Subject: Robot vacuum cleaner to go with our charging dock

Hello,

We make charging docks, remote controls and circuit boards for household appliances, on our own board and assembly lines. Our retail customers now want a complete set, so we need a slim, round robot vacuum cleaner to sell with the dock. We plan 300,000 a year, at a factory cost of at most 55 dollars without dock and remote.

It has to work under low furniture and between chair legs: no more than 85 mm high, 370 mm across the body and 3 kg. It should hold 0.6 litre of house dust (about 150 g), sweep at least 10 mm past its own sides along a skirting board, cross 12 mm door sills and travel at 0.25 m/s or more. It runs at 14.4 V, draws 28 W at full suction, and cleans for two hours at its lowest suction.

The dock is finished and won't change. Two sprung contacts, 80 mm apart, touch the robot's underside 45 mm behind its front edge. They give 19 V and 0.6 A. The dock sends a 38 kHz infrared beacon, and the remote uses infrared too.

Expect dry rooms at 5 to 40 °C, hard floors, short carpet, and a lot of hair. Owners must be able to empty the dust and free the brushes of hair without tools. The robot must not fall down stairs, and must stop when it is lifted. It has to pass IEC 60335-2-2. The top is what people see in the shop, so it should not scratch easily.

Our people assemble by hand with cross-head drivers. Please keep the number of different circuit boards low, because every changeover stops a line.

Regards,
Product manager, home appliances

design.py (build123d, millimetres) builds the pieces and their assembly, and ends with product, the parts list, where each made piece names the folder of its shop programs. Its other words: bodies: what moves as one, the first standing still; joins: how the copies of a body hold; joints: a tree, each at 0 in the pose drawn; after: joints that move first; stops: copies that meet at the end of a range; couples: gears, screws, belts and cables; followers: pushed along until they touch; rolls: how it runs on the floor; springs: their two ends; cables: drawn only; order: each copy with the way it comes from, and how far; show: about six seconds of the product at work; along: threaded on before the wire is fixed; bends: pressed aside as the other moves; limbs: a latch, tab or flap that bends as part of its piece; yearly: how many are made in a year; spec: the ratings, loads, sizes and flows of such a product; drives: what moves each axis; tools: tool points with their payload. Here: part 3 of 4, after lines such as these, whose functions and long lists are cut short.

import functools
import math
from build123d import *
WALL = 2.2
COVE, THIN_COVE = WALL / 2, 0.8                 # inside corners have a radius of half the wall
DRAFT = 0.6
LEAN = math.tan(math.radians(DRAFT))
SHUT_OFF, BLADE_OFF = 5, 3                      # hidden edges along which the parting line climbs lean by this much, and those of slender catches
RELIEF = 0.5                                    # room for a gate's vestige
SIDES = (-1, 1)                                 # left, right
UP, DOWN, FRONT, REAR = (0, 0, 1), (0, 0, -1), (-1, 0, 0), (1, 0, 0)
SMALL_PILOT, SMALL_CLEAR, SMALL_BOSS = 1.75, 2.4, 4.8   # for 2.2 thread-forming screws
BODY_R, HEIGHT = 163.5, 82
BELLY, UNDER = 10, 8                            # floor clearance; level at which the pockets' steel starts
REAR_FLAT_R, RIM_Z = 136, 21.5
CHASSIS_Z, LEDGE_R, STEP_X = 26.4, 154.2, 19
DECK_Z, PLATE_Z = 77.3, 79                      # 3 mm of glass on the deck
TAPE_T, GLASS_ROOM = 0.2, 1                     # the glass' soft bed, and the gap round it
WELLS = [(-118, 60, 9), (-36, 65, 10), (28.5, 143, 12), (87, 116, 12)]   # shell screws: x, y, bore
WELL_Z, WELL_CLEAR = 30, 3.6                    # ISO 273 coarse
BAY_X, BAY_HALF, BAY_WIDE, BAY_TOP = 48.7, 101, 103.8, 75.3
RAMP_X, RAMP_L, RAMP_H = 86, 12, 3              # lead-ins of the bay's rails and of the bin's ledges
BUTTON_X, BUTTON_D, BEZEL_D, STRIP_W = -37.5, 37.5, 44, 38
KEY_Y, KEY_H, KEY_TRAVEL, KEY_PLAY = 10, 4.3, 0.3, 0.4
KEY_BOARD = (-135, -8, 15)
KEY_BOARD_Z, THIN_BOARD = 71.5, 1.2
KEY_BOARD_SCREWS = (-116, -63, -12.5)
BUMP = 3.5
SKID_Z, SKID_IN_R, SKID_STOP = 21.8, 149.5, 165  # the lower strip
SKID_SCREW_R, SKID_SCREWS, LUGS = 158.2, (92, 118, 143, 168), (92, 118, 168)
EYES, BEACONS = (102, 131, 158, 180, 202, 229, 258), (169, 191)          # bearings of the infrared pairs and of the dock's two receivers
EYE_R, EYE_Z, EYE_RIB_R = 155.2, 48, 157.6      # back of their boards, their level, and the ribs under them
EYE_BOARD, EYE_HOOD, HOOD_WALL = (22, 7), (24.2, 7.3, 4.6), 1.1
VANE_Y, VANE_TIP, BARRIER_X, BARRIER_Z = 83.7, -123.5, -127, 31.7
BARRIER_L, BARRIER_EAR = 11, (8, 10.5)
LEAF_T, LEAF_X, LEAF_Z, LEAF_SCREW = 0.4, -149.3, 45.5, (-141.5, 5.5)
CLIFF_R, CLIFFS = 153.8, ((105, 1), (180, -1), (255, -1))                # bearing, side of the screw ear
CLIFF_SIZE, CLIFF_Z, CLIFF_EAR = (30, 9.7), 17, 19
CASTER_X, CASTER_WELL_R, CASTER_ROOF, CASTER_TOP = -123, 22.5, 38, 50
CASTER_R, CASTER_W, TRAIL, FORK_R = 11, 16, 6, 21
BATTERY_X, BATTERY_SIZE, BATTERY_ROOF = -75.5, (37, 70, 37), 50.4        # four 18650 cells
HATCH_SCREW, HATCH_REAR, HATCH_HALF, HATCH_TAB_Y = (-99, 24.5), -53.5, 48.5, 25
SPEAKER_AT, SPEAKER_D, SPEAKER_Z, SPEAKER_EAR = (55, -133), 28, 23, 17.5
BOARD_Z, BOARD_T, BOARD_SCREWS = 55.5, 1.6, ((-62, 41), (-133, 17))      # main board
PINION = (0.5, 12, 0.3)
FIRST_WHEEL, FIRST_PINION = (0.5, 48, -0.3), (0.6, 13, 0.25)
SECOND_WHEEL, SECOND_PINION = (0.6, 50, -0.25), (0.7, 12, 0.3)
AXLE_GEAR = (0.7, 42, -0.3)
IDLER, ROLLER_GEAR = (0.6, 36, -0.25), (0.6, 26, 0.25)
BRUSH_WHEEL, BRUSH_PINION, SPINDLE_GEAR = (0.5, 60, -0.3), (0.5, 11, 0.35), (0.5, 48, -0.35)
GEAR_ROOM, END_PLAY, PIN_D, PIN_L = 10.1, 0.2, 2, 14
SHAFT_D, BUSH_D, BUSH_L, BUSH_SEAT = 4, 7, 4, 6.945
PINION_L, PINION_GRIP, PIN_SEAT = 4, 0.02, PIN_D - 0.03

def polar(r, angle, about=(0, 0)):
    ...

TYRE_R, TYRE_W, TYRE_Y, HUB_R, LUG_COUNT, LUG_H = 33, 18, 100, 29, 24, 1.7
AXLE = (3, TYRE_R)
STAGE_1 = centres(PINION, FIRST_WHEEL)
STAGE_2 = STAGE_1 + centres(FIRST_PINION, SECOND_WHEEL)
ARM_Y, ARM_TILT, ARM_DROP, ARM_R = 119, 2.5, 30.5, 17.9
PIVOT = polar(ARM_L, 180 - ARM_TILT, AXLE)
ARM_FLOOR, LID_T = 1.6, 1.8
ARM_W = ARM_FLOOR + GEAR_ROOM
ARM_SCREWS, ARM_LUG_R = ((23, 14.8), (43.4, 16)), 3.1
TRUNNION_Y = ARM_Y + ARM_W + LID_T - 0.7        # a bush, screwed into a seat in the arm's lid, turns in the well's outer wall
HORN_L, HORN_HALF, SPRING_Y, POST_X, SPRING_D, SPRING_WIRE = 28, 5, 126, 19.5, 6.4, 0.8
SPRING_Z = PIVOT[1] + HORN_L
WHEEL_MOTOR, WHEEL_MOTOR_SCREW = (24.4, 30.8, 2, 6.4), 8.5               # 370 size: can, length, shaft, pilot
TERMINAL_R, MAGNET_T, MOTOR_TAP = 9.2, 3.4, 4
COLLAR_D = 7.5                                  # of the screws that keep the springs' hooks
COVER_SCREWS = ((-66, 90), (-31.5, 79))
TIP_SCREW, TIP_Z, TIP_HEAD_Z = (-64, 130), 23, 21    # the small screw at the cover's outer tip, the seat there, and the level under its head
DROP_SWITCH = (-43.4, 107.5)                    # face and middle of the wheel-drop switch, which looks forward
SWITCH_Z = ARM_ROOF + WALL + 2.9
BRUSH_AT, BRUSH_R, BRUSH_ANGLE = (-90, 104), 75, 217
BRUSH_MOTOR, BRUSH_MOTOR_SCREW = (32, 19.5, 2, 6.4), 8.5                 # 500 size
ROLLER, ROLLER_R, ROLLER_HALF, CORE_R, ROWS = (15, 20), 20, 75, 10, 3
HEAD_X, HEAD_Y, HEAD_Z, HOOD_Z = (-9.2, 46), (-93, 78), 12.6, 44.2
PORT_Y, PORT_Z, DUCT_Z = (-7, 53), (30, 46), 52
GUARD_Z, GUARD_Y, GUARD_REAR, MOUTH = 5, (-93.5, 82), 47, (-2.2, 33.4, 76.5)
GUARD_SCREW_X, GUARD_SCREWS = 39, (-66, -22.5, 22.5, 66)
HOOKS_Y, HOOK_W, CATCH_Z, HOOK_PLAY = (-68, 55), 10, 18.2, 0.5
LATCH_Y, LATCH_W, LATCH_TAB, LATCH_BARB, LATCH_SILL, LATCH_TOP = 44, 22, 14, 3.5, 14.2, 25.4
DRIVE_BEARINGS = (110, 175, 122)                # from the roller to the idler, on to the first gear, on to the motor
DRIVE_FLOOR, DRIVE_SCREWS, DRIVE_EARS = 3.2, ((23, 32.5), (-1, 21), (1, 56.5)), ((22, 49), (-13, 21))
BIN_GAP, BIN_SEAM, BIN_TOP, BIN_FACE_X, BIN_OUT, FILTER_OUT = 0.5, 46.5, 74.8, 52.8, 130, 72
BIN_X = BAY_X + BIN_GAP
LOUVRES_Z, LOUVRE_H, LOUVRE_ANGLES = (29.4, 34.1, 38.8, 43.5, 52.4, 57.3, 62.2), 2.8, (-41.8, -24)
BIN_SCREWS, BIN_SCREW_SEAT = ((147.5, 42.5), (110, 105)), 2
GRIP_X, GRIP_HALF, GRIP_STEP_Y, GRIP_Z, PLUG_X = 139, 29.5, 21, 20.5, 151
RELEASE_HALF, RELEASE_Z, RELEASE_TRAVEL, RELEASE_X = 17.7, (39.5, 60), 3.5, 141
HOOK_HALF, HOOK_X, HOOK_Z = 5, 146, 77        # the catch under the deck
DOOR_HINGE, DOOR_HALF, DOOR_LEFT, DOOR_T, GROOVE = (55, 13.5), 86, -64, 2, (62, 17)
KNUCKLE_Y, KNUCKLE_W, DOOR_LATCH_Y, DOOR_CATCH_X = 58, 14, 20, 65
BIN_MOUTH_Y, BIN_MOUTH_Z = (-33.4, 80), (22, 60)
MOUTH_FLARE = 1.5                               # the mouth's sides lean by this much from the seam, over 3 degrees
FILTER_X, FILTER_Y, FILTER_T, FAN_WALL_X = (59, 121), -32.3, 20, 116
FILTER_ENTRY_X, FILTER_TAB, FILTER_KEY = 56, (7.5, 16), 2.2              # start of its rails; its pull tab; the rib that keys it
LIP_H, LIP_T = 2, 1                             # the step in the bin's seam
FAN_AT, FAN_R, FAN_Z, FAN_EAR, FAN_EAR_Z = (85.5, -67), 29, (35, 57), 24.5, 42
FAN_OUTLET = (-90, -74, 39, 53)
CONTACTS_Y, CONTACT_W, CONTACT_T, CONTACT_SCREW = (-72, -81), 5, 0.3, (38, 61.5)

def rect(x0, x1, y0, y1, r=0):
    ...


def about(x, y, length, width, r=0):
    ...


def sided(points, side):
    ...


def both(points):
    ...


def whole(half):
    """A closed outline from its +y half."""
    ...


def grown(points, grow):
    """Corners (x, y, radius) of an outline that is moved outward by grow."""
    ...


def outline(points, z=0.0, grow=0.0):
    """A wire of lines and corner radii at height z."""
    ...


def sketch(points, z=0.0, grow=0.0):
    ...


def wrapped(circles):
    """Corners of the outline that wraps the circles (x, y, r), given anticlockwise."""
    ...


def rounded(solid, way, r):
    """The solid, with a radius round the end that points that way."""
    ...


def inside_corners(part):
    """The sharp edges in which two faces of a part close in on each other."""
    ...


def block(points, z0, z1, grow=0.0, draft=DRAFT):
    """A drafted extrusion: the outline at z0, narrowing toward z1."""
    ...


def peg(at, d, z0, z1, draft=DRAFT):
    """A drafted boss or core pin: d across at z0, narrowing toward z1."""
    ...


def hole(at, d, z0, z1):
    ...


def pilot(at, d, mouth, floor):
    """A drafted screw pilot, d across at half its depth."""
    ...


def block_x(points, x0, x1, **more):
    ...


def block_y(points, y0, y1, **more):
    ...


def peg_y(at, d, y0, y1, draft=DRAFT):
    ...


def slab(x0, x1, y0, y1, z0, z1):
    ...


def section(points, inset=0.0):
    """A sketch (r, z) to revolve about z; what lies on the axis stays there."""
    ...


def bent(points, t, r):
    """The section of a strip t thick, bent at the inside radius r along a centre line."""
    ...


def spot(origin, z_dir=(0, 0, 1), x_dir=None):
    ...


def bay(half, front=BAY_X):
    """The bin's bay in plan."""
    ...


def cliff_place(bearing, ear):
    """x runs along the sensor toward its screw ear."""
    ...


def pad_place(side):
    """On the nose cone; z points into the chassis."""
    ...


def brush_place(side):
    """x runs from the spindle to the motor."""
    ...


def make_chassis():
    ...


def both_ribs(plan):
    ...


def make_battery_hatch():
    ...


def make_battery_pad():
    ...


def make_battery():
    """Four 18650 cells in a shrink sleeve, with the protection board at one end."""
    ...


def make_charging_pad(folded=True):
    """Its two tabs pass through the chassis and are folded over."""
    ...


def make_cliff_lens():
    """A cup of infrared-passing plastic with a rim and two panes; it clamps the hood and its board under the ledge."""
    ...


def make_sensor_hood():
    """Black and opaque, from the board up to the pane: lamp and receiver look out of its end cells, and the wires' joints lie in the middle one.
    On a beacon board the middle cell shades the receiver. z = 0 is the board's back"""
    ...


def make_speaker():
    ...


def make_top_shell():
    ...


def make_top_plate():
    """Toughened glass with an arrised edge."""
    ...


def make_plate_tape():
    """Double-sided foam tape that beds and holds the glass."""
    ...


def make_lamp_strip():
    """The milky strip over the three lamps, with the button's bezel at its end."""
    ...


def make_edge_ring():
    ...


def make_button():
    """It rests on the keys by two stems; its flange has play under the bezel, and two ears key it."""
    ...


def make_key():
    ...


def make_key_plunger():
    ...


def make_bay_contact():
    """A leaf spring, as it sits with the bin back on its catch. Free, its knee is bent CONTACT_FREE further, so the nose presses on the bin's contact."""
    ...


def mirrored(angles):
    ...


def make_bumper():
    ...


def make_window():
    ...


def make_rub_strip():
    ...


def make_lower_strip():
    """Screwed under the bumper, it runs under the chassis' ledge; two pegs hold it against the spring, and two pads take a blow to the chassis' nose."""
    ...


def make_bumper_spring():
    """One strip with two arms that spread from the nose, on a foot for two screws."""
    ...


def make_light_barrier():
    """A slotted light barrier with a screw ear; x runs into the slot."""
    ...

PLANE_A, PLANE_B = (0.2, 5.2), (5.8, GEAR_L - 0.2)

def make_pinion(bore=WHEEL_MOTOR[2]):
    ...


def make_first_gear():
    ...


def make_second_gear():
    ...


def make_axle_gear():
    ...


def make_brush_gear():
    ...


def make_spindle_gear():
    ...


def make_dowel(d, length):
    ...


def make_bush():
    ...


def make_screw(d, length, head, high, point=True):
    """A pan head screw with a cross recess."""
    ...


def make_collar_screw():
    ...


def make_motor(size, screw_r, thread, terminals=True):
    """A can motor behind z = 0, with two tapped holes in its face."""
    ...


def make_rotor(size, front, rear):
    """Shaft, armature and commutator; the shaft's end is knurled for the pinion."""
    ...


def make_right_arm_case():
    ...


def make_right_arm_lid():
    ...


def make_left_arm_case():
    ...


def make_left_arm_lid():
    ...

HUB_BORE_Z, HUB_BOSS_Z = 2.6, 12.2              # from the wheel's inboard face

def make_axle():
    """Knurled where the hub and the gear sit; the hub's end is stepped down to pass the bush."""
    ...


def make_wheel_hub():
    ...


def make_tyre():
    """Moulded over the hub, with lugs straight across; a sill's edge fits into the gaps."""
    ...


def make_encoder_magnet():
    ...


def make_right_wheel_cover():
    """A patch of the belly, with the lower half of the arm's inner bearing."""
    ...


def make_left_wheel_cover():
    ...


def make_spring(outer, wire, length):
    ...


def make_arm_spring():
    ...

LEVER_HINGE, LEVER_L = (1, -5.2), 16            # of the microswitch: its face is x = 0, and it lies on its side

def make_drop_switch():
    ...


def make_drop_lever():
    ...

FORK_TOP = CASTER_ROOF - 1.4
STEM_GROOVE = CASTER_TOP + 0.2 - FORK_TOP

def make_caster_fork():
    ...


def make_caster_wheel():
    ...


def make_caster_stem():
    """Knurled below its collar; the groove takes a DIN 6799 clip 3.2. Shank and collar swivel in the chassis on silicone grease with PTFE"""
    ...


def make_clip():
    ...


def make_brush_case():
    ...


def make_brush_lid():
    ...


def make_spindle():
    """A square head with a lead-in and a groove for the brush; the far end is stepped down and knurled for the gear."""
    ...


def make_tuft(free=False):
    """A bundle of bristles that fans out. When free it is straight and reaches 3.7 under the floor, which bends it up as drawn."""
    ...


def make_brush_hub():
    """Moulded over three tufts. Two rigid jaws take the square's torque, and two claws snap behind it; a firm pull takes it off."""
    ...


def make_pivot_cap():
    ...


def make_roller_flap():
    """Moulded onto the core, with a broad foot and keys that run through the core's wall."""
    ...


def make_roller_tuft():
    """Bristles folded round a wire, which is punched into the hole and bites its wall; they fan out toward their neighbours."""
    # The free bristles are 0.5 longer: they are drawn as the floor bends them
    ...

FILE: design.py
def tray(inset):
    """The guard's outer body, with a ramp at its front."""
    x0, x1 = HEAD_X[0], GUARD_REAR
    rows = [(rect(x0 + 9, x1 - 2.5, GUARD_Y[0] + 4, GUARD_Y[1] - 3, 2), GUARD_Z + inset, 0.4), (rect(x0, x1, *GUARD_Y, 3), 8.5 + 0.7 * inset, 1), (rect(x0, x1, *GUARD_Y, 3), HEAD_Z, 1)]
    return [sketch(plan, z, -share * inset - 0.06 * (z < HEAD_Z)) for plan, z, share in rows]


HOOK_FACE_X, LATCH_FACE_X, LATCH_ROOT_X, LATCH_T = HEAD_X[0] + WALL + 0.35, HEAD_X[1] - WALL - 0.08, 39, 1.25
LATCH_BOW = [(LATCH_ROOT_X, GUARD_Z + 1), (LATCH_ROOT_X + 0.4, LATCH_TOP, 1), (LATCH_FACE_X - 0.17, LATCH_TOP, 1), (LATCH_FACE_X, HEAD_Z + 0.4), (LATCH_FACE_X - LATCH_T, HEAD_Z + 0.4),
             (LATCH_FACE_X - LATCH_T - 0.17, LATCH_TOP - 1.3, 0.5), (LATCH_ROOT_X + LATCH_T + 0.4, LATCH_TOP - 1.3, 0.5), (LATCH_ROOT_X + LATCH_T + 0.15, GUARD_Z + 1)]
LATCH_GRIP = [(LATCH_FACE_X - LATCH_T, HEAD_Z + 0.5), (LATCH_FACE_X, HEAD_Z + 0.5), (LATCH_FACE_X + 0.02, HEAD_Z - 0.3), (LATCH_FACE_X + 2, GUARD_Z + 3), (LATCH_FACE_X + 2.05, GUARD_Z + 0.4),
              (LATCH_FACE_X + 0.6, GUARD_Z + 0.4), (LATCH_FACE_X + 0.55, GUARD_Z + 2.6), (LATCH_FACE_X - LATCH_T + 0.02, HEAD_Z - 0.9)]


def hook_width(y):
    return block(about(HOOK_FACE_X, y, 10, HOOK_W + 0.4), GUARD_Z - 1, CATCH_Z + 4, draft=BLADE_OFF)


def hook_windows():
    """Openings under the barbs of the two front hooks."""
    x = HOOK_FACE_X
    return [block_y([(x - 1, CATCH_Z), (x - 1.75, GUARD_Z - 1), (x + 0.35, GUARD_Z - 1), (x + 0.2, CATCH_Z)], y - HOOK_W, y + HOOK_W, draft=0) & hook_width(y) for y in HOOKS_Y]


def rim_bevel():
    """The front rim falls away, so that the guard swings open about a line under its barbs."""
    x = HEAD_X[0]
    return block_y([(x - 1, HEAD_Z - 1), (x + 1.7, HEAD_Z), (x + 1.7, HEAD_Z + 1), (x - 1, HEAD_Z + 1)], GUARD_Y[0] - 1, GUARD_Y[1] + 1, draft=0)


def latch_notches():
    return [block(rect(LATCH_ROOT_X + LATCH_T + 0.1, GUARD_REAR + 3, y - LATCH_W / 2 - 1.6, y + LATCH_W / 2 + 1.6), GUARD_Z - 1, HEAD_Z, draft=BLADE_OFF) for y in (-LATCH_Y, LATCH_Y)]


def latch_width(y):
    return block(about(LATCH_FACE_X, y, 20, LATCH_W + 1), GUARD_Z, LATCH_TOP + 1, draft=BLADE_OFF)


def grip_width(y):
    return block(about(LATCH_FACE_X, y, 20, LATCH_TAB + 0.6), HEAD_Z + 0.5, GUARD_Z + 0.4, draft=BLADE_OFF)


def latch(y):
    """A bow spring with a barb at each edge; its tab, pushed 3 mm forward, frees them."""
    sill, x = LATCH_SILL + 0.1, LATCH_FACE_X
    barb = [(x - 0.6, sill), (x + 0.85, sill), (x + 0.85, sill + 0.5), (x - 0.1, sill + 3.4), (x - 0.6, sill + 3.4)]
    with BuildPart() as bow:
        add(block_y(LATCH_BOW, y - LATCH_W, y + LATCH_W, draft=0))
        add([block_y(barb, y + way * (LATCH_W / 2 - LATCH_BARB), y + way * LATCH_W, draft=0) for way in SIDES])
        add(latch_width(y), mode=Mode.INTERSECT)
        add(block_y(LATCH_GRIP, y - LATCH_W, y + LATCH_W, draft=0) & grip_width(y))
    return bow.part


def make_guard():
    x, foot = HOOK_FACE_X, GUARD_Z + 3.4
    hook = [(x + 1.9, foot), (x, foot), (x, CATCH_Z), (x - 0.95, CATCH_Z), (x - 0.95, CATCH_Z + 0.5), (x + 0.6, CATCH_Z + 3.4), (x + 1.6, CATCH_Z + 3.4)]
    with BuildPart() as guard:
        loft(tray(0), ruled=True)
        loft(tray(2), ruled=True, mode=Mode.SUBTRACT)
        add(rim_bevel(), mode=Mode.SUBTRACT)
        add([hole((GUARD_SCREW_X, y), 7, GUARD_Z + 1, GUARD_Z + 3.8) for y in GUARD_SCREWS])
        add([block(about(ROLLER[0], -82, 12, 2), GUARD_Z + 1, ROLLER[1] - 6.05), block(about(ROLLER[0], -85.3, 12, 1.8), GUARD_Z + 1, ROLLER[1] + 2)])      # under and behind the bearing cap
        add([block_y(hook, y - HOOK_W, y + HOOK_W, draft=0) & hook_width(y) for y in HOOKS_Y])
        add([block(rect(MOUTH[0], MOUTH[1], -MOUTH[2], MOUTH[2], 1), GUARD_Z - 1, HEAD_Z, draft=0), peg_y(ROLLER, 24, HEAD_Y[1] - 0.6, GUARD_Y[1] + 1, 0), *hook_windows(), *latch_notches(),
             *(cut for y in GUARD_SCREWS for cut in (hole((GUARD_SCREW_X, y), 4.6, 0, GUARD_Z + 2), hole((GUARD_SCREW_X, y), SMALL_CLEAR, 0, HEAD_Z)))], mode=Mode.SUBTRACT)
        add([latch(y) for y in (-LATCH_Y, LATCH_Y)])
    return guard.part


SCRAPER_BEAD = (MOUTH[1] + 0.75, MOUTH[1] + 2, GUARD_Z + 5.2)            # front, rear and top of the bead on its foot
SCRAPER = [(MOUTH[1] - 0.6, 0.2), (MOUTH[1] - 0.05, GUARD_Z + 2), (SCRAPER_BEAD[1], GUARD_Z + 2), SCRAPER_BEAD[1:], SCRAPER_BEAD[::2], (SCRAPER_BEAD[0], GUARD_Z + 4), (MOUTH[1] - 1.5, GUARD_Z + 4), (MOUTH[1] - 1.5, 0.2)]
SCRAPER_HALF, CLAMP_Z = MOUTH[2] - 1.2, GUARD_Z + 3.8


def make_scraper():
    with BuildPart() as scraper:
        extrude(Plane.XZ * sketch(SCRAPER), SCRAPER_HALF, both=True)
    return scraper.part

def make_clamp_strip():
    """It squeezes the scraper's foot, and locks its bead in a groove with closed ends."""
    z, front, rear, half = CLAMP_Z, MOUTH[1] - 0.45, GUARD_SCREW_X + 2.5, SCRAPER_HALF + 1.5
    with BuildPart() as strip:
        add(block_y([(front, z), (rear, z), (rear, z + 2.7), (front + 0.8, z + 2.7), (front, z + 1.7)], -half, half, draft=0))
        add([peg((GUARD_SCREW_X, y), SMALL_BOSS, z + 1, z + 5.6) for y in GUARD_SCREWS])
        add([pilot((GUARD_SCREW_X, y), SMALL_PILOT, z, z + 5.6) for y in GUARD_SCREWS], mode=Mode.SUBTRACT)
        add([block(about(LATCH_ROOT_X + 2, y, 5, LATCH_W + 2, 1), z, z + 3, draft=0) for y in (-LATCH_Y, LATCH_Y)], mode=Mode.SUBTRACT)
        add(block(rect(*SCRAPER_BEAD[:2], -SCRAPER_HALF - 0.2, SCRAPER_HALF + 0.2), z, SCRAPER_BEAD[2] + 0.1, 0.05, 0), mode=Mode.SUBTRACT)
    return strip.part


def frame_seal(plan, web, thick):
    with BuildPart() as seal:
        with BuildSketch():
            add(sketch(plan, grow=web))
            add(sketch(plan), mode=Mode.SUBTRACT)
        extrude(amount=thick)
    return seal.part


# Soft open-cell foam with a slick face. Its opening reaches lower than the port, so that it still seals as the head floats
DUCT_SEAL = (rect(*PORT_Y, PORT_Z[0] - 4, PORT_Z[1], 3), 5.1, 5)      # opening, web, thickness


def make_duct_seal():
    return frame_seal(*DUCT_SEAL)


# ---------------------------------------------------------------- bin
def bin_plan(half):
    face, notch = BIN_FACE_X - BIN_GAP, DOOR_HALF
    right = bay(half)[:4]
    return whole([(face, notch), (BAY_X, notch), *right])


@functools.cache
def bin_body(inset):
    """Both halves' outer body: it is wider above the rails on which it slides, and these ledges start with a ramp."""
    ledge = CHASSIS_Z + 0.05 + inset
    ramp = block_y([(BIN_X - RAMP_L, ledge - RAMP_H), (BIN_X + 2 * RAMP_L, ledge - RAMP_H), (BIN_X - RAMP_L, ledge + 2 * RAMP_H)], -BODY_R, BODY_R, draft=0)
    grow, seam = -BIN_GAP - inset, [(BODY_R, BIN_SEAM - 0.3), (BODY_R - 0.3, BIN_SEAM), (BODY_R, BIN_SEAM + 0.3)] if inset == 0 else [(BODY_R, BIN_SEAM)]
    with BuildPart() as body:
        add([block(bin_plan(BAY_HALF), BIN_SEAM, UNDER, grow), block(bin_plan(BAY_WIDE), BIN_SEAM, ledge, grow) - ramp, block(bin_plan(BAY_WIDE), BIN_SEAM, DECK_Z, grow)])
        revolve(section([(0, BELLY), (REAR_FLAT_R, BELLY, inset and 10), (BODY_R - (BIN_SEAM - RIM_Z) * LEAN, RIM_Z), *seam, (BODY_R - (BIN_TOP - BIN_SEAM) * LEAN, BIN_TOP), (0, BIN_TOP)], inset), Axis.Z, mode=Mode.INTERSECT)
    return body.part


def bin_pockets(wall):
    """The hinge's groove, the finger grip and the screw wells, all open downward."""
    groove = block(rect(40, GROOVE[0], -DOOR_HALF - BIN_GAP, DOOR_HALF + BIN_GAP), UNDER, GROOVE[1] + wall, wall)
    return [groove if wall else rounded(groove, UP, THIN_COVE), block(rect(GRIP_X, 175, -GRIP_HALF, GRIP_HALF, 3), UNDER, GRIP_Z + wall, wall),
            *(peg(at, 6 + 1.6 * wall, UNDER, BIN_SEAM - BIN_SCREW_SEAT * (1 - wall / WALL)) for at in both(BIN_SCREWS))]


def louvres(levels):
    y0, y1 = (polar(BODY_R, a)[1] for a in LOUVRE_ANGLES)
    return [block_x(rect(y0, y1, z - LOUVRE_H / 2, z + LOUVRE_H / 2, 1.1), 116, BODY_R, grow=-0.3, draft=-DRAFT) - hole((0, 0), 2 * (BODY_R - WALL - 0.6), 0, HEIGHT) for z in levels]


POCKET_HALF = RELEASE_HALF + 3.2
MOUTH_SPAN = (BIN_MOUTH_Y[0] + 0.2 - MOUTH_FLARE, BIN_MOUTH_Y[1])       # at the seam, where the mouth is widest
MOUTH_PLAN = rect(45, BIN_FACE_X + 2.9, *MOUTH_SPAN)


def partitions(end):
    """From the seam to the floor or the roof: the filter's wall, the fan's wall and the release's pocket."""
    y, half = BIN_MOUTH_Y[0], POCKET_HALF
    plans = [rect(BIN_FACE_X + 1, BODY_R, y - WALL, y), [(FAN_WALL_X, y - 1), (FAN_WALL_X + 1.8, y - 1), (FAN_WALL_X + 1.8, -96.5), (104, -110.3), (102.7, -109), (FAN_WALL_X, -95.7)],
             rect(RELEASE_X - 2.2, RELEASE_X - 0.4, -half - 1.8, half + 1.8), *(sided(rect(RELEASE_X - 1, BODY_R, half, half + 1.8), side) for side in SIDES),
             *(sided(rect(RELEASE_X + 2.4, RELEASE_X + 3.9, RELEASE_HALF + 0.7, half + 1), side) for side in SIDES), rect(FILTER_X[1] + 0.4, FILTER_X[1] + 2, y - 1, FILTER_RAIL_Y + 3.2)]
    return [block(plan, BIN_SEAM, end, draft=-DRAFT) for plan in plans]


def wall_roots(part, least=0):
    """The level corners within a half of the bin, but for the release's pocket, where the button's plate slides."""
    level = [edge for edge in inside_corners(part) if edge.length > least and abs((edge % 0.5).Z) < 0.1 and bin_body(WALL / 2).is_inside(edge @ 0.5)]
    return [edge for edge in level if edge.center().X < RELEASE_X - 1 or abs(edge.center().Y) > POCKET_HALF + 0.5]


def seam_openings():
    """Plans and levels of the openings that the seam divides. The filter's window has a bevel for the seal to ride over."""
    y, x0, x1 = BIN_MOUTH_Y[0], FILTER_X[0] + 5, FILTER_X[1] - 6
    window = [(x0, y - WALL - 1), (x1, y - WALL - 1), (x1, y - 0.8), (x1 + 3, y + 0.7), (x0, y + 0.7)]
    return [(MOUTH_PLAN, BIN_MOUTH_Z), (window, (BIN_MOUTH_Z[0] + 4, BIN_MOUTH_Z[1] - 4)),
            (rect(FAN_WALL_X - 1, FAN_WALL_X + 3, *FAN_OUTLET[:2]), FAN_OUTLET[2:]), (rect(155, 170, -RELEASE_HALF - 0.7, RELEASE_HALF + 0.7), (RELEASE_Z[0] - RELEASE_TRAVEL - 0.6, RELEASE_Z[1] + 0.6))]


def bin_windows(top):
    """The mouth, the filter's window, the fan's outlet and the release's opening, in one half."""
    sill = rect(45 + MOUTH_FLARE, BIN_FACE_X + 2.6, MOUTH_SPAN[0] + MOUTH_FLARE, MOUTH_SPAN[1] - MOUTH_FLARE)
    mouth = Solid.make_loft([outline(MOUTH_PLAN, BIN_SEAM), outline(sill, BIN_MOUTH_Z[top])], ruled=True)
    return [mouth, *(block(plan, BIN_SEAM, span[top]) for plan, span in seam_openings()[1:])]


def seam_lip(gap=0.0):
    """The base's lip along the outer wall, the filter's wall and the release's pocket; with a gap, the top's rebate. The seam is cemented."""
    y, x, half, top = BIN_MOUTH_Y[0] - WALL, RELEASE_X - 2.2, POCKET_HALF + 1.8, BIN_SEAM + LIP_H + gap

    def within(inset):
        return block(bin_plan(BAY_WIDE), BIN_SEAM, top, -BIN_GAP - inset, 0) & hole((0, 0), 2 * (BODY_R - inset), BIN_SEAM, top)

    with BuildPart() as lip:
        add(within(WALL - LIP_T - gap))
        add(within(WALL + gap), mode=Mode.SUBTRACT)
        with BuildPart():
            plans = [rect(BIN_FACE_X, BODY_R, y, y + LIP_T), rect(x, x + 0.8, -half, half), *both_ribs(rect(x, BODY_R, half - 0.8, half))]
            add([block(plan, BIN_SEAM, top, gap, 0) for plan in plans])
            add(within(WALL - LIP_T / 2), mode=Mode.INTERSECT)
    return lip.part


def filter_guides(end, top):
    """From the floor or the roof: the rail that holds the filter against its seal, with a flared entry, and the rib that it slides on."""
    y, x, rear = FILTER_RAIL_Y, FILTER_ENTRY_X, FILTER_X[1] + 1
    rail = [(x, y + 2), (x + 4, y), (rear, y), (rear, y + 1.4), (x + 4.3, y + 1.4), (x, y + 3.5)]
    rib = about((x + rear) / 2, FILTER_Y + FILTER_T / 2, rear - x, 1.4)
    edge, way = (BIN_MOUTH_Z[1], -1) if top else (BIN_MOUTH_Z[0] + 0.2, 1)
    return [block(rail, edge + 3 * way, end, draft=-DRAFT), block(rib, edge, end, draft=-DRAFT)]


FAN_MOUNTS = [(FAN_AT[0] + a * FAN_EAR, FAN_AT[1] + b * FAN_EAR) for a, b in ((-1, -1), (-1, 1), (1, 1))]
FILTER_RAIL_Y = FILTER_Y + FILTER_T + 0.15


def hinge_holes():
    return [peg_y(DOOR_HINGE, PIN_SEAT, side * (DOOR_HALF - 0.5), side * (BAY_HALF + 1), 0) for side in SIDES]


@functools.cache
def make_bin_base():
    floor = BELLY + 0.5
    with BuildPart() as walls:
        add([*bin_pockets(WALL), *partitions(floor)])
        add(bin_body(WALL / 2), mode=Mode.INTERSECT)
    with BuildPart() as inside:
        add([peg(at, 6.6, FAN_EAR_Z - 4, floor, -DRAFT) for at in FAN_MOUNTS])
        add([block(sided(rect(DOOR_HINGE[0] - 2.2, DOOR_HINGE[0] + 2.2, DOOR_HALF + 1, BAY_HALF), side), floor, DOOR_HINGE[1] + 2.2) for side in SIDES])
        add(peg((PLUG_X, 0), 6.4, GRIP_Z + 1, GRIP_Z + WALL + 4))
        add(bin_body(WALL / 2), mode=Mode.INTERSECT)
    with BuildPart() as base:
        add(bin_body(0))
        add(bin_body(WALL), mode=Mode.SUBTRACT)
        split(bisect_by=Plane.XY.offset(BIN_SEAM), keep=Keep.BOTTOM)
        fillet([edge for edge in inside_corners(base.part) if bin_body(WALL / 2).is_inside(edge @ 0.5)], COVE)
        add(walls.part)
        fillet(wall_roots(base.part, 30), COVE)
        add(filter_guides(floor, False))
        fillet(wall_roots(base.part, 50), THIN_COVE)
        add(inside.part)
        with BuildPart():
            add(seam_lip())
            add([block(plan, BIN_SEAM, BIN_SEAM + LIP_H, 0.1, 0) for plan in (*(plan for plan, _ in seam_openings()), *CLIP_NOTCHES)], mode=Mode.SUBTRACT)
        add([*bin_pockets(0), *bin_windows(False), *louvres(LOUVRES_Z[:4]), *hinge_holes()], mode=Mode.SUBTRACT)
        add([block(sided(rect(GRIP_X - 1, BODY_R, GRIP_STEP_Y, GRIP_HALF + 1), side), GRIP_Z + 0.5, GRIP_Z - 0.5, draft=0) & bin_body(0.5) for side in SIDES])      # a low step at each end of the grip
        add([*(hole(at, SMALL_CLEAR, BIN_SEAM - 3, BIN_SEAM) for at in both(BIN_SCREWS)), *(peg(at, 3.3, FAN_EAR_Z - 4, GROOVE[1] + 3 if at == FAN_MOUNTS[1] else BELLY + 3) for at in FAN_MOUNTS),
             hole((PLUG_X, 0), 14, GRIP_Z - 1, GRIP_Z + 0.5), hole((PLUG_X, 0), 9, GRIP_Z - 1, GRIP_Z + 1), peg((PLUG_X, 0), 3.4, GRIP_Z - 1, GRIP_Z + WALL + 2.6),
             *(block(plan, BIN_SEAM - 0.75, BIN_SEAM, draft=0) for plan in CLIP_NOTCHES)], mode=Mode.SUBTRACT)
        add(block(about(RELEASE_X + 1, 0, 2.3, 5), GRIP_Z + WALL, GRIP_Z + WALL - RELIEF), mode=Mode.SUBTRACT)      # clears the vestige of the release button's gate
    return base.part


def latch_recess(wall):
    return block(rect(45, DOOR_CATCH_X + 6, DOOR_LATCH_Y - 8, DOOR_LATCH_Y + 8), BIN_TOP + 1, BIN_TOP - 2.6 - wall, wall)


@functools.cache
def make_bin_top():
    roof = BIN_TOP - 0.5
    with BuildPart() as walls:
        add(partitions(roof))
        add(bin_body(WALL / 2), mode=Mode.INTERSECT)
    with BuildPart() as inside:
        add(latch_recess(1.8))
        add([peg(at, SMALL_BOSS + 0.6, BIN_SEAM, roof, -DRAFT) for at in both(BIN_SCREWS)])
        add([post for at in FAN_MOUNTS for post in (peg(at, 4.2, FAN_EAR_Z + 4, roof, -DRAFT), peg(at, 3, FAN_EAR_Z + 5, FAN_EAR_Z - 7))])
        add(bin_body(WALL / 2), mode=Mode.INTERSECT)
    with BuildPart() as top:
        add(bin_body(0))
        add(bin_body(WALL), mode=Mode.SUBTRACT)
        split(bisect_by=Plane.XY.offset(BIN_SEAM), keep=Keep.TOP)
        add(walls.part)
        fillet(wall_roots(top.part), COVE)
        add(filter_guides(roof, True))
        fillet(wall_roots(top.part, 50), THIN_COVE)
        add(inside.part)
        add(seam_lip(0.1), mode=Mode.SUBTRACT)
        add([latch_recess(0), *bin_windows(True), *louvres(LOUVRES_Z[4:]), *(pilot(at, SMALL_PILOT, BIN_SEAM, BIN_SEAM + 12) for at in both(BIN_SCREWS)),
             block(rect(RELEASE_X - 0.2, HOOK_X + 0.4, -HOOK_HALF - 0.4, HOOK_HALF + 0.4), BIN_TOP - WALL, BIN_TOP, draft=0)], mode=Mode.SUBTRACT)
        add(block_y([(DOOR_CATCH_X - 3, BIN_TOP - 3), (DOOR_CATCH_X, BIN_TOP - 3), (DOOR_CATCH_X, BIN_TOP - 1.6), (DOOR_CATCH_X - 1, BIN_TOP - 1.6)], DOOR_LATCH_Y - 5, DOOR_LATCH_Y + 5, draft=0))
    return top.part


def door_bores():
    return [peg_y(DOOR_HINGE, PIN_D + 0.15, side * (DOOR_HALF - 10), side * (DOOR_HALF + 1), 0) for side in SIDES]


def door_latch_width():
    return block_x(about(DOOR_LATCH_Y, BIN_TOP, 11.4, 10), BIN_X, DOOR_CATCH_X + 4, draft=BLADE_OFF)


def door_latch_window():
    """The way through the door's plate to the latch's barb."""
    tip, under = DOOR_CATCH_X + 0.2, BIN_TOP - 1.4
    return block_y([(BIN_X, under - 1.8), (tip, under - 0.9), (tip, under), (BIN_X, under)], DOOR_LATCH_Y - 6, DOOR_LATCH_Y + 6, draft=0) & door_latch_width()


@functools.cache
def make_bin_door():
    (x, z), back = DOOR_HINGE, BIN_X + DOOR_T
    with BuildPart() as door:
        add(block_x([(-DOOR_HALF, z - 2.3), (DOOR_HALF, z - 2.3), (DOOR_HALF, BIN_TOP, 1), (DOOR_LEFT, BIN_TOP, 1), (DOOR_LEFT, 26, 2), (-DOOR_HALF, 26, 1)], BIN_X, back, draft=0))
        with BuildPart():                       # the hinge's barrel
            add(block_y([(back, z - 2.25), (x + 2.2, z - 2.17, 2.1), (x + 2.2, z + 2.17, 2.1), (back, z + 2.25)], -DOOR_HALF - 1, DOOR_HALF + 1, draft=0))
            add(block_x(rect(-DOOR_HALF, DOOR_HALF, z - 4, z + 4), back, x + 3), mode=Mode.INTERSECT)
        stop = GROOVE[1] - z                    # the knuckles meet the groove's roof when the door is open
        add([block_x(rect(y - KNUCKLE_W / 2, y + KNUCKLE_W / 2, z - stop - 0.1, z - 1), BIN_X, x + stop) for y in (-KNUCKLE_Y, KNUCKLE_Y)])
        tip = DOOR_CATCH_X + 0.2
        with BuildPart():                       # the latch reaches over the bin's roof
            add(block_y([(BIN_X + 1, BIN_TOP - 1.4), (tip, BIN_TOP - 1.4), (tip, BIN_TOP - 2.3), (tip + 0.6, BIN_TOP - 2.3), (tip + 3, BIN_TOP - 1.1), (tip + 3, BIN_TOP - 0.2), (BIN_X + 1, BIN_TOP)], DOOR_LATCH_Y - 6, DOOR_LATCH_Y + 6, draft=0))
            add(door_latch_width(), mode=Mode.INTERSECT)
        add([Plane.YZ * hole((y, FLAP_PEG_Z), FLAP_HOLE - 0.1, back, back + 2.8) for y in FLAP_PEGS])
        add([block_x(rect(*PORT_Y, *PORT_Z, 3), BIN_X - 1, back + 1, draft=0), door_latch_window(), *door_bores(),
             *(block_x(about(y, z, 46, 2, 0.9), BIN_X, x + 0.6) for y in (-48, 0, 48))], mode=Mode.SUBTRACT)
    return door.part


FLAP_PEGS, FLAP_PEG_Z, FLAP_HOLE = [sum(PORT_Y) / 2 + k * 22 for k in (-1, 0, 1)], PORT_Z[1] + 4.5, 3
FLAP_PLAN, FLAP_T = rect(PORT_Y[0] - 2, PORT_Y[1] + 2, PORT_Z[0] - 2, FLAP_PEG_Z + 4.7, 2), 0.5


def make_inlet_flap():
    """It hangs behind the door's port; the suction bends it inward."""
    with BuildPart() as flap:
        with BuildSketch():
            add(sketch(FLAP_PLAN))
            with Locations(*((y, FLAP_PEG_Z) for y in FLAP_PEGS)):
                Circle(FLAP_HOLE / 2, mode=Mode.SUBTRACT)
        extrude(amount=FLAP_T)
    return flap.part


DOOR_SEAL = (grown(rect(*MOUTH_SPAN, *BIN_MOUTH_Z, 0.7), 0.3), 3.1, 2.5)


def make_door_seal():
    return frame_seal(*DOOR_SEAL)


RELEASE_FOOT = GRIP_Z + WALL + RELEASE_TRAVEL


def make_release_button():
    """A finger pocket on a sliding plate, whose hook rises through the bin's roof."""
    back, half = RELEASE_X + 2, RELEASE_HALF + 2.8
    with BuildPart() as button:
        add(block_x(rect(-RELEASE_HALF, RELEASE_HALF, *RELEASE_Z, 2), back, BODY_R, grow=0.15))
        Cylinder(BODY_R - 0.2, 2 * HEIGHT, mode=Mode.INTERSECT)
        add(block_x(rect(-half, half, RELEASE_FOOT, BIN_TOP - WALL, 1), RELEASE_X, back, draft=0))
        fillet(inside_corners(button.part), COVE)
        add([block_x(about(way * 5, RELEASE_Z[0] - 1.5, 1.4, 4), back, PLUG_X + 4) for way in SIDES])         # the spring sits between these
        add(block_x(rect(-HOOK_HALF, HOOK_HALF, BIN_TOP - 3, BIN_TOP), RELEASE_X, back, draft=0))
        add(block_y([(RELEASE_X, BIN_TOP - 1), (HOOK_X, BIN_TOP - 0.9), (HOOK_X, HOOK_Z), (HOOK_X - 1, HOOK_Z), (RELEASE_X, BIN_TOP)], -HOOK_HALF, HOOK_HALF, draft=0))
        add(rounded(block_x(rect(-RELEASE_HALF, RELEASE_HALF, *RELEASE_Z, 3.6), BODY_R, back, grow=-2.1, draft=1), FRONT, THIN_COVE), mode=Mode.SUBTRACT)
    return button.part


RELEASE_SPRING = (8, 0.6, RELEASE_Z[0] - 0.1 - GRIP_Z - WALL)            # outer diameter, wire, fitted length
CLIP_W = CONTACT_W + 1
CLIP_NOTCHES = [about(BIN_FACE_X + 1, y, 5, CLIP_W + 0.3) for y in CONTACTS_Y]
CLIP_LINE = [(BIN_FACE_X - CONTACT_T / 2, 36), (BIN_FACE_X - CONTACT_T / 2, BIN_SEAM - CONTACT_T / 2), (BIN_FACE_X + WALL + 0.1 + CONTACT_T / 2, BIN_SEAM - CONTACT_T / 2), (BIN_FACE_X + WALL + 0.1 + CONTACT_T / 2, 41)]


def make_release_spring():
    return make_spring(*RELEASE_SPRING)


def make_bin_contact():
    """It straddles the base's front wall, and the top traps it."""
    with BuildPart() as contact:
        add(block_y(bent(CLIP_LINE, CONTACT_T, CONTACT_T), -CLIP_W / 2, CLIP_W / 2, draft=0))
    return contact.part


FILTER_PLAN = rect(*FILTER_X, BIN_MOUTH_Z[0] + 0.25, BIN_MOUTH_Z[1] - 0.25, 2)       # z = 0 is the clean side
FILTER_WALL, CARRIER_WALL, CARRIER_FLANGE = 1.2, 1.1, 1.4
FILTER_SHEET, PACK_PLAN = grown(FILTER_PLAN, -FILTER_WALL - 0.3), grown(FILTER_PLAN, -FILTER_WALL - CARRIER_WALL - 0.3)
FILTER_LAYERS, PLEATS, PLEAT_PITCH = (15, 3, 0.3), 24, 2.2                # HEPA pack, sponge, mesh


def make_filter_frame():
    """It holds mesh and sponge, which lift out for washing. The door shuts on its tab; the wrong way round, its rib is too thick for the slot."""
    deep, middle, (x0, x1) = sum(FILTER_LAYERS), sum(BIN_MOUTH_Z) / 2, FILTER_X
    tab = rect(x0 - FILTER_TAB[0], x0 + 1, middle - FILTER_TAB[1] / 2, middle + FILTER_TAB[1] / 2, 0.9)
    with BuildPart() as frame:
        add([block(FILTER_PLAN, CARRIER_FLANGE, FILTER_T), block(tab, deep, FILTER_T, draft=0)])
        add(block(about(x0 - FILTER_TAB[0] + 0.8, middle, 1.6, FILTER_TAB[1] - 2), deep, deep - 1, draft=0))
        add(block(FILTER_PLAN, CARRIER_FLANGE, deep, -FILTER_WALL), mode=Mode.SUBTRACT)
        add(block_y([(x1 - 3, FILTER_T + 0.5), (x1 + 0.6, FILTER_T - 1.3), (x1 + 0.6, FILTER_T + 0.5)], *BIN_MOUTH_Z, draft=0), mode=Mode.SUBTRACT)
        add(block(rect(x0 + 1, x1 - 2.2, middle - 0.7, middle + 0.7), FILTER_T - 0.3, FILTER_T + FILTER_KEY, draft=1))
        with BuildSketch(Plane.XY.offset(deep)):
            with Locations((sum(FILTER_X) / 2, middle)):
                with GridLocations(18.6, 16, 3, 2):
                    RectangleRounded(17, 14.4, 1.5)
        extrude(amount=FILTER_T, mode=Mode.SUBTRACT)
    return frame.part


def make_hepa_carrier():
    """The throwaway cassette nests in the frame; in the bin, its seal presses the two together against the rails."""
    with BuildPart() as carrier:
        add([block(FILTER_PLAN, 0, CARRIER_FLANGE, draft=0), block(FILTER_PLAN, CARRIER_FLANGE, FILTER_LAYERS[0], -FILTER_WALL - 0.1)])
        add(block(PACK_PLAN, 0, FILTER_LAYERS[0], 0.17), mode=Mode.SUBTRACT)
    return carrier.part


def make_hepa_pack():
    deep, pleats = FILTER_LAYERS[0], [sum(FILTER_X) / 2 + (k - (PLEATS - 1) / 2) * PLEAT_PITCH for k in range(PLEATS)]
    with BuildPart() as pack:
        add(block(PACK_PLAN, 0, deep, draft=0))
        add([block_y([(x - 0.8, deep), (x + 0.8, deep), (x, 0.8)], BIN_MOUTH_Z[0] + 4, BIN_MOUTH_Z[1] - 4, draft=0) for x in pleats], mode=Mode.SUBTRACT)
    return pack.part


FILTER_SEAL = (grown(FILTER_PLAN, -3.2), 3.1, 1.5)


def make_filter_seal():
    return frame_seal(*FILTER_SEAL)


def filter_sheet(thick):
    with BuildPart() as sheet:
        extrude(sketch(FILTER_SHEET), thick)
    return sheet.part


def make_filter_sponge():
    return filter_sheet(FILTER_LAYERS[1])


def make_filter_mesh():
    return filter_sheet(FILTER_LAYERS[2])


OUTLET_END = FAN_WALL_X - 2.2


def make_blower():
    """The housing and stator of a centrifugal blower: inlet below, outlet toward the louvres."""
    z0, z1 = FAN_Z
    outlet = rect(FAN_OUTLET[0] - FAN_AT[1], FAN_OUTLET[1] - FAN_AT[1], *FAN_OUTLET[2:])
    with BuildPart() as blower:
        revolve(section([(0, z0), (FAN_R, z0, 3), (FAN_R, z1, 3), (14, z1), (14, z1 + 5, 1), (0, z1 + 5)]), Axis.Z)
        add(block_x(outlet, 0, OUTLET_END - FAN_AT[0], grow=3, draft=0))
        add([block(wrapped([(x - FAN_AT[0], y - FAN_AT[1], 4.4), (0, 0, 8)]), FAN_EAR_Z - 1, FAN_EAR_Z + 1, draft=0) for x, y in FAN_MOUNTS])
        add([hole((0, 0), 2 * FAN_R - 3, z0 + 1.5, z1 - 2), hole((0, 0), 28, z0, z1 - 2), hole((0, 0), 3.04, z0, z1 + 3), block_x(outlet, 0, FAN_R + 1, draft=0),
             *(hole((x - FAN_AT[0], y - FAN_AT[1]), 5.4, z0, z1) & slab(-40, 40, -40, 40, FAN_EAR_Z - 1, FAN_EAR_Z + 1) for x, y in FAN_MOUNTS)], mode=Mode.SUBTRACT)
    return blower.part


def make_impeller():
    z0, z1 = FAN_Z[0] + 2.5, FAN_Z[1] - 3
    with BuildPart() as impeller:
        revolve(section([(14, z0), (15.2, z0), (25, z0 + 5), (25, z0 + 6), (14, z0 + 1.2)]), Axis.Z)
        revolve(section([(0, z1 - 7), (5, z1 - 7), (10, z1 - 1.4), (25, z1 - 1.4), (25, z1), (1.5, z1), (1.5, FAN_Z[1] + 2.8), (0, FAN_Z[1] + 2.8)]), Axis.Z)
        with BuildPart():
            add([Rot(0, 0, 360 * k / 7) * block([(14.2, 0), (15.2, -0.6), (21, 13), (20, 13.6)], z0, z1 - 1, draft=0) for k in range(7)])
            revolve(section([(14, z0 + 0.6), (25, z0 + 5.5), (25, z1), (14, z1)]), Axis.Z, mode=Mode.INTERSECT)
    return impeller.part


def make_grommet():
    with BuildPart() as grommet:
        half = [(1.5, 4), (4, 4, 0.8), (4, 1), (2.7, 1)]
        revolve(section([*half, *sided(half, -1)[::-1]]), Axis.Z)
    return grommet.part


OUTLET_SEAL = (rect(*FAN_OUTLET, 1), 3.1, 3)


def make_outlet_seal():
    return frame_seal(*OUTLET_SEAL)


# ---------------------------------------------------------------- boards
BOARD_X, BOARD_HALF = (-140, -50), 70
MAIN_BOARD = whole([(BOARD_X[1], BOARD_HALF, 2), (-126, BOARD_HALF, 2), (BOARD_X[0], 42, 2)])
MAIN_BOARD_HOLES = [*((x, y, 2.4) for x, y in both(BOARD_SCREWS)), *((x, y, 9) for x, y, _ in both(WELLS[:1]))]
SIDE_SOCKETS = {"barrier": -108, "cliff": -99, "brush": -88.5, "drop": -78.5, "wheel": -64.5}      # x, on both side edges
REAR_SOCKETS = {"roller": 23, "keys": -20.4, "speaker": -33, "fan": -53}                           # y
FRONT_SOCKETS = {"dock": -29, "cliff": 0, "bumper": 30.5}                                          # y
KEY_SOCKET_X = -24
KEY_BOARD_PLAN = rect(KEY_BOARD[0], KEY_BOARD[1], -KEY_BOARD[2], KEY_BOARD[2], 2)
KEY_BOARD_HOLES = [(x, 0, 2.4) for x in KEY_BOARD_SCREWS]
SENSOR_BOARD = about(0, 0, *EYE_BOARD)
ENCODER_HALF = 11.75
ENCODER_BOARD = about(0, 0, 2 * ENCODER_HALF, 2 * ENCODER_HALF, 9.5)
ENCODER_HOLES = [(0, 0, 4), (-TERMINAL_R, 0, 1.7), (TERMINAL_R, 0, 1.7)]


def bare_board(plan, holes, thick):
    with BuildPart() as board:
        with BuildSketch():
            add(sketch(plan))
            for x, y, d in holes:
                with Locations((x, y)):
                    Circle(d / 2, mode=Mode.SUBTRACT)
        extrude(amount=thick)
    return board.part


def make_main_board():
    return bare_board(MAIN_BOARD, MAIN_BOARD_HOLES, BOARD_T)


def make_key_board():
    return bare_board(KEY_BOARD_PLAN, KEY_BOARD_HOLES, THIN_BOARD)


def make_sensor_board():
    return bare_board(SENSOR_BOARD, [], THIN_BOARD)


def make_beacon_board():
    return bare_board(SENSOR_BOARD, [], THIN_BOARD)


def make_encoder_board():
    return bare_board(ENCODER_BOARD, ENCODER_HOLES, THIN_BOARD)


# ---------------------------------------------------------------- places
def across(side, at, y, turn=0, inward=False):
    """On a crosswise axis through (x, z): z points outboard, and x is turned up by turn."""
    return spot((at[0], side * y, at[1]), (0, -side if inward else side, 0), (math.cos(math.radians(turn)), 0, math.sin(math.radians(turn))))


def upright(at, z, turn=0, flipped=False):
    return spot((at[0], at[1], z), DOWN if flipped else UP, (*polar(1, turn), 0))


def on_arm(u, v=0):
    return polar(math.hypot(u, v), math.degrees(math.atan2(v, u)) - ARM_TILT, PIVOT)


def on_brush(side, x, y=0):
    return BRUSH_AT[0] + side * y, side * (BRUSH_AT[1] - x)


def meshed(bearing, turn, driver, driven):
    """How a gear is turned so that its teeth fall between those of a driver that lies behind it on that bearing."""
    return bearing + 180 - 180 / driven[1] + (bearing - turn) * driver[1] / driven[1]


def brush_turns(side):
    """Pinion, compound gear and spindle gear."""
    compound = meshed(90 * side, 0, PINION, BRUSH_WHEEL)
    return 0, compound, meshed(90 * side, compound, BRUSH_PINION, SPINDLE_GEAR)


FIRST_TURN = meshed(-ARM_TILT, 0, PINION, FIRST_WHEEL)
SECOND_TURN = meshed(-ARM_TILT, FIRST_TURN, FIRST_PINION, SECOND_WHEEL)
AXLE_TURN = meshed(-ARM_TILT, SECOND_TURN, SECOND_PINION, AXLE_GEAR)
IDLER_TURN = meshed(DRIVE_BEARINGS[0], 0, ROLLER_GEAR, IDLER)
COMPOUND_TURN = meshed(DRIVE_BEARINGS[1], IDLER_TURN, IDLER, FIRST_PINION)
ROLLER_PINION_TURN = meshed(DRIVE_BEARINGS[2], COMPOUND_TURN, FIRST_WHEEL, PINION)
GEARS_Y, DRIVE_GEARS_Y = ARM_Y + ARM_FLOOR + END_PLAY, HEAD_Y[1] + DRIVE_FLOOR + END_PLAY
ENCODER_Y = ARM_Y - WHEEL_MOTOR[1] - 1.5
LEVER_AT = (DROP_SWITCH[0] - LEVER_HINGE[0], DROP_SWITCH[1] + LEVER_HINGE[1])
HORN = (PIVOT[0], SPRING_Z)
CAP_Y = ROLLER_HALF + 1.1
OUT = Pos(-BUMP, 0, 0)                          # the bumper at rest
ON_ROLLER = across(1, ROLLER, 0)
IN_FILTER = spot((0, FILTER_Y, sum(BIN_MOUTH_Z)), (0, 1, 0), REAR)
BARRIERS = [spot((BARRIER_X, side * VANE_Y, BARRIER_Z), (0, 0, side)) for side in SIDES]
BRUSH_TURNS = [side * (360 - BRUSH_ANGLE) for side in SIDES]


def eye_place(bearing):
    return OUT * Rot(0, 0, bearing) * spot((EYE_R, 0, EYE_Z), REAR)


def under_ledge(cliff):
    return cliff_place(*cliff) * upright((0, 0), CHASSIS_Z - WALL, flipped=True)


def facing_rear(x):
    return spot((x, 0, 0), REAR)


if __name__ == "__main__":
    screw, long_screw, small_screw = make_screw(2.9, 9.5, 5.5, 2.4), make_screw(2.9, 13, 5.5, 2.4), make_screw(2.2, 6.5, 4.2, 1.8)
    m3, m25, m25_long = make_screw(3, 5, 5.6, 2.4, False), make_screw(2.5, 5, 5, 2.1, False), make_screw(2.5, 6, 5, 2.1, False)
    pin, hinge_pin, bush, pinion, first_gear = make_dowel(PIN_D, PIN_L), make_dowel(PIN_D, 24), make_bush(), make_pinion(), make_first_gear()
    pad, lens, sensor, barrier, cap = make_charging_pad(), make_cliff_lens(), make_sensor_board(), make_light_barrier(), make_pivot_cap()
    sensor_hood, beacon = make_sensor_hood(), make_beacon_board()
    key, plunger, bay_contact, bin_contact, grommet = make_key(), make_key_plunger(), make_bay_contact(), make_bin_contact(), make_grommet()
    wheel_motor, wheel_shaft, encoder, magnet = make_motor(WHEEL_MOTOR, WHEEL_MOTOR_SCREW, 3), make_rotor(WHEEL_MOTOR, 6.2, 5.8), make_encoder_board(), make_encoder_magnet()
    second_gear, axle_gear, axle, hub, tyre = make_second_gear(), make_axle_gear(), make_axle(), make_wheel_hub(), make_tyre()
    arm_spring, collar_screw, switch, lever = make_arm_spring(), make_collar_screw(), make_drop_switch(), make_drop_lever()
    brush_case, brush_lid, brush_gear, spindle_gear, spindle = make_brush_case(), make_brush_lid(), make_brush_gear(), make_spindle_gear(), make_spindle()
    brush_motor, brush_shaft = make_motor(BRUSH_MOTOR, BRUSH_MOTOR_SCREW, 2.5, False), make_rotor(BRUSH_MOTOR, 7, 1)
    brush_hub, tuft, flap, bristles = make_brush_hub(), make_tuft(), make_roller_flap(), make_roller_tuft()
    assembly = Compound(children=[
        Location() * make_chassis(),  # Chassis-1
        *[pad_place(side) * pad for side in SIDES],  # Charging pad
        *[cliff_place(*c) * lens for c in CLIFFS],  # Cliff lens

        *[under_ledge(c) * sensor for c in CLIFFS],  # Cliff board
        *[under_ledge(c) * sensor_hood for c in CLIFFS],  # Sensor hood
        *[cliff_place(*c) * upright((CLIFF_EAR, 0), CHASSIS_Z - WALL - 1.8, flipped=True) * small_screw for c in CLIFFS],  # Cliff screw
        upright(SPEAKER_AT, SPEAKER_Z) * make_speaker(),  # Speaker-1
        *[upright((SPEAKER_AT[0] + way * SPEAKER_EAR, SPEAKER_AT[1]), SPEAKER_Z + 1.2) * small_screw for way in SIDES],  # Speaker screw
        Pos(BATTERY_X, 0, BATTERY_ROOF - BATTERY_SIZE[2] / 2) * make_battery(),  # Battery-1
        Pos(BATTERY_X, 0, BELLY + 2) * make_battery_pad(),  # Battery pad-1
        Location() * make_battery_hatch(),  # Battery hatch-1
        *[upright(at, BELLY + 2.8, flipped=True) * screw for at in both([HATCH_SCREW])],  # Hatch screw
        Pos(0, 0, BOARD_Z) * make_main_board(),  # Main board-1
        *[upright(at, BOARD_Z + BOARD_T) * small_screw for at in both(BOARD_SCREWS)],  # Board screw

        Location() * make_top_shell(),  # Top shell-1
        *[upright(at, WELL_Z, flipped=True) * screw for at in both(WELLS)],  # Shell screw
        Pos(0, 0, PLATE_Z - TAPE_T) * make_plate_tape(),  # Plate tape-1
        Pos(0, 0, PLATE_Z) * make_top_plate(),  # Top plate-1
        Pos(0, 0, PLATE_Z) * make_lamp_strip(),  # Lamp strip-1
        Pos(0, 0, PLATE_Z) * make_edge_ring(),  # Edge ring-1
        Pos(BUTTON_X, 0, PLATE_Z) * make_button(),  # Button-1
        Pos(0, 0, KEY_BOARD_Z) * make_key_board(),  # Key board-1
        *[Pos(BUTTON_X, side * KEY_Y, KEY_BOARD_Z + THIN_BOARD) * key for side in SIDES],  # Key
        *[Pos(BUTTON_X, side * KEY_Y, KEY_BOARD_Z + THIN_BOARD) * plunger for side in SIDES],  # Key plunger
        *[upright((x, 0), KEY_BOARD_Z, flipped=True) * small_screw for x in KEY_BOARD_SCREWS],  # Key board screw
        *[Pos(0, y) * bay_contact for y in CONTACTS_Y],  # Bay contact
        *[upright((CONTACT_SCREW[0], y), CONTACT_SCREW[1] - CONTACT_T, flipped=True) * small_screw for y in CONTACTS_Y],  # Contact screw

        OUT * make_bumper(),  # Bumper-1
        OUT * make_window(),  # Window-1
        OUT * make_rub_strip(),  # Rub strip-1
        OUT * make_lower_strip(),  # Lower strip-1
        *[OUT * upright(polar(SKID_SCREW_R, a), SKID_Z + 2.8, flipped=True) * small_screw for a in mirrored(SKID_SCREWS)],  # Strip screw
        *[eye_place(a) * sensor for a in EYES],  # Obstacle board
        *[eye_place(a) * beacon for a in BEACONS],  # Beacon board
        *[eye_place(a) * sensor_hood for a in EYES + BEACONS],  # Sensor hood
        Location() * make_bumper_spring(),  # Bumper spring-1
        *[upright(at, LEAF_Z + LEAF_T) * small_screw for at in both([LEAF_SCREW])],  # Leaf screw
        *[place * barrier for place in BARRIERS],  # Light barrier
        *[upright(at, BARRIER_Z + 0.8) * small_screw for at in both([(BARRIER_X + BARRIER_EAR[0], VANE_Y - BARRIER_EAR[1])])],  # Barrier screw

        Pos(CASTER_X, 0) * make_caster_fork(),  # Caster fork-1
        Pos(CASTER_X, 0, FORK_TOP) * make_caster_stem(),  # Caster stem-1
        Pos(CASTER_X, 0, FORK_TOP + STEM_GROOVE + 0.02) * make_clip(),  # Caster clip-1
        across(1, (CASTER_X + TRAIL, CASTER_R), 0) * make_caster_wheel(),  # Caster wheel-1
        across(1, (CASTER_X + TRAIL, CASTER_R), -14) * make_dowel(3, 28),  # Caster axle-1

        Location((PIVOT[0], -ARM_Y, PIVOT[1]), (0, ARM_TILT, 0)) * make_left_arm_case(),  # Left arm case-1
        Location((PIVOT[0], ARM_Y, PIVOT[1]), (0, ARM_TILT, 0)) * make_right_arm_case(),  # Right arm case-1
        Location((PIVOT[0], -ARM_Y, PIVOT[1]), (0, ARM_TILT, 0)) * make_left_arm_lid(),  # Left arm lid-1
        Location((PIVOT[0], ARM_Y, PIVOT[1]), (0, ARM_TILT, 0)) * make_right_arm_lid(),  # Right arm lid-1
        *[across(side, on_arm(*at), ARM_Y + ARM_W + LID_T) * small_screw for side in SIDES for at in both(ARM_SCREWS)],  # Arm screw
        *[across(side, PIVOT, ARM_Y, -ARM_TILT) * wheel_motor for side in SIDES],  # Wheel motor
        *[across(side, PIVOT, ARM_Y) * wheel_shaft for side in SIDES],  # Wheel rotor
        *[across(side, on_arm(0, way * WHEEL_MOTOR_SCREW), ARM_Y + ARM_FLOOR) * m3 for side in SIDES for way in SIDES],  # Wheel motor screw
        *[across(side, PIVOT, ENCODER_Y, 90 * (1 - side) - ARM_TILT, inward=True) * encoder for side in SIDES],  # Encoder board
        *[across(side, PIVOT, ENCODER_Y - THIN_BOARD - 0.5, inward=True) * magnet for side in SIDES],  # Encoder magnet
        *[across(side, PIVOT, GEARS_Y + PLANE_A[0]) * pinion for side in SIDES],  # Pinion
        *[across(side, on_arm(STAGE_1), GEARS_Y, FIRST_TURN) * first_gear for side in SIDES],  # First gear
        *[across(side, on_arm(STAGE_2), GEARS_Y, SECOND_TURN) * second_gear for side in SIDES],  # Second gear
        *[across(side, AXLE, GEARS_Y, AXLE_TURN) * axle_gear for side in SIDES],  # Axle gear
        *[across(side, on_arm(u), ARM_Y - 0.8) * pin for side in SIDES for u in (STAGE_1, STAGE_2)],  # Gear pin
        *[across(side, AXLE, y) * bush for side in SIDES for y in (ARM_Y - 6.5, ARM_Y + ARM_W)],  # Bush
        *[across(side, AXLE, TYRE_Y + HUB_BORE_Z) * axle for side in SIDES],  # Axle
        *[across(side, AXLE, TYRE_Y) * hub for side in SIDES],  # Wheel hub
        *[across(side, AXLE, TYRE_Y) * tyre for side in SIDES],  # Tyre
        *[across(side, PIVOT, TRUNNION_Y) * bush for side in SIDES],  # Trunnion
        *[across(side, PIVOT, TRUNNION_Y + BUSH_L) * screw for side in SIDES],  # Trunnion screw
        Location() * make_left_wheel_cover(),  # Left wheel cover-1
        Location() * make_right_wheel_cover(),  # Right wheel cover-1
        *[upright(at, BELLY + 2.8, flipped=True) * screw for at in both(COVER_SCREWS)],  # Cover screw
        *[upright(at, TIP_HEAD_Z, flipped=True) * small_screw for at in both([TIP_SCREW])],  # Tip screw
        *[spot((HORN[0] + COLLAR_D / 2, side * SPRING_Y, SPRING_Z), REAR) * arm_spring for side in SIDES],  # Arm spring
        *[across(side, HORN, SPRING_Y + 0.8) * collar_screw for side in SIDES],  # Horn screw
        *[upright(at, SPRING_Z + 0.8) * collar_screw for at in both([(POST_X, SPRING_Y)])],  # Post screw
        *[spot((DROP_SWITCH[0], side * DROP_SWITCH[1], SWITCH_Z), (0, 0, -side), FRONT) * switch for side in SIDES],  # Drop switch
        *[spot((LEVER_AT[0], side * LEVER_AT[1], SWITCH_Z), (0, 0, -side), FRONT) * lever for side in SIDES],  # Drop lever

        *[brush_place(side) * brush_case for side in SIDES],  # Brush case
        *[brush_place(side) * brush_lid for side in SIDES],  # Brush lid
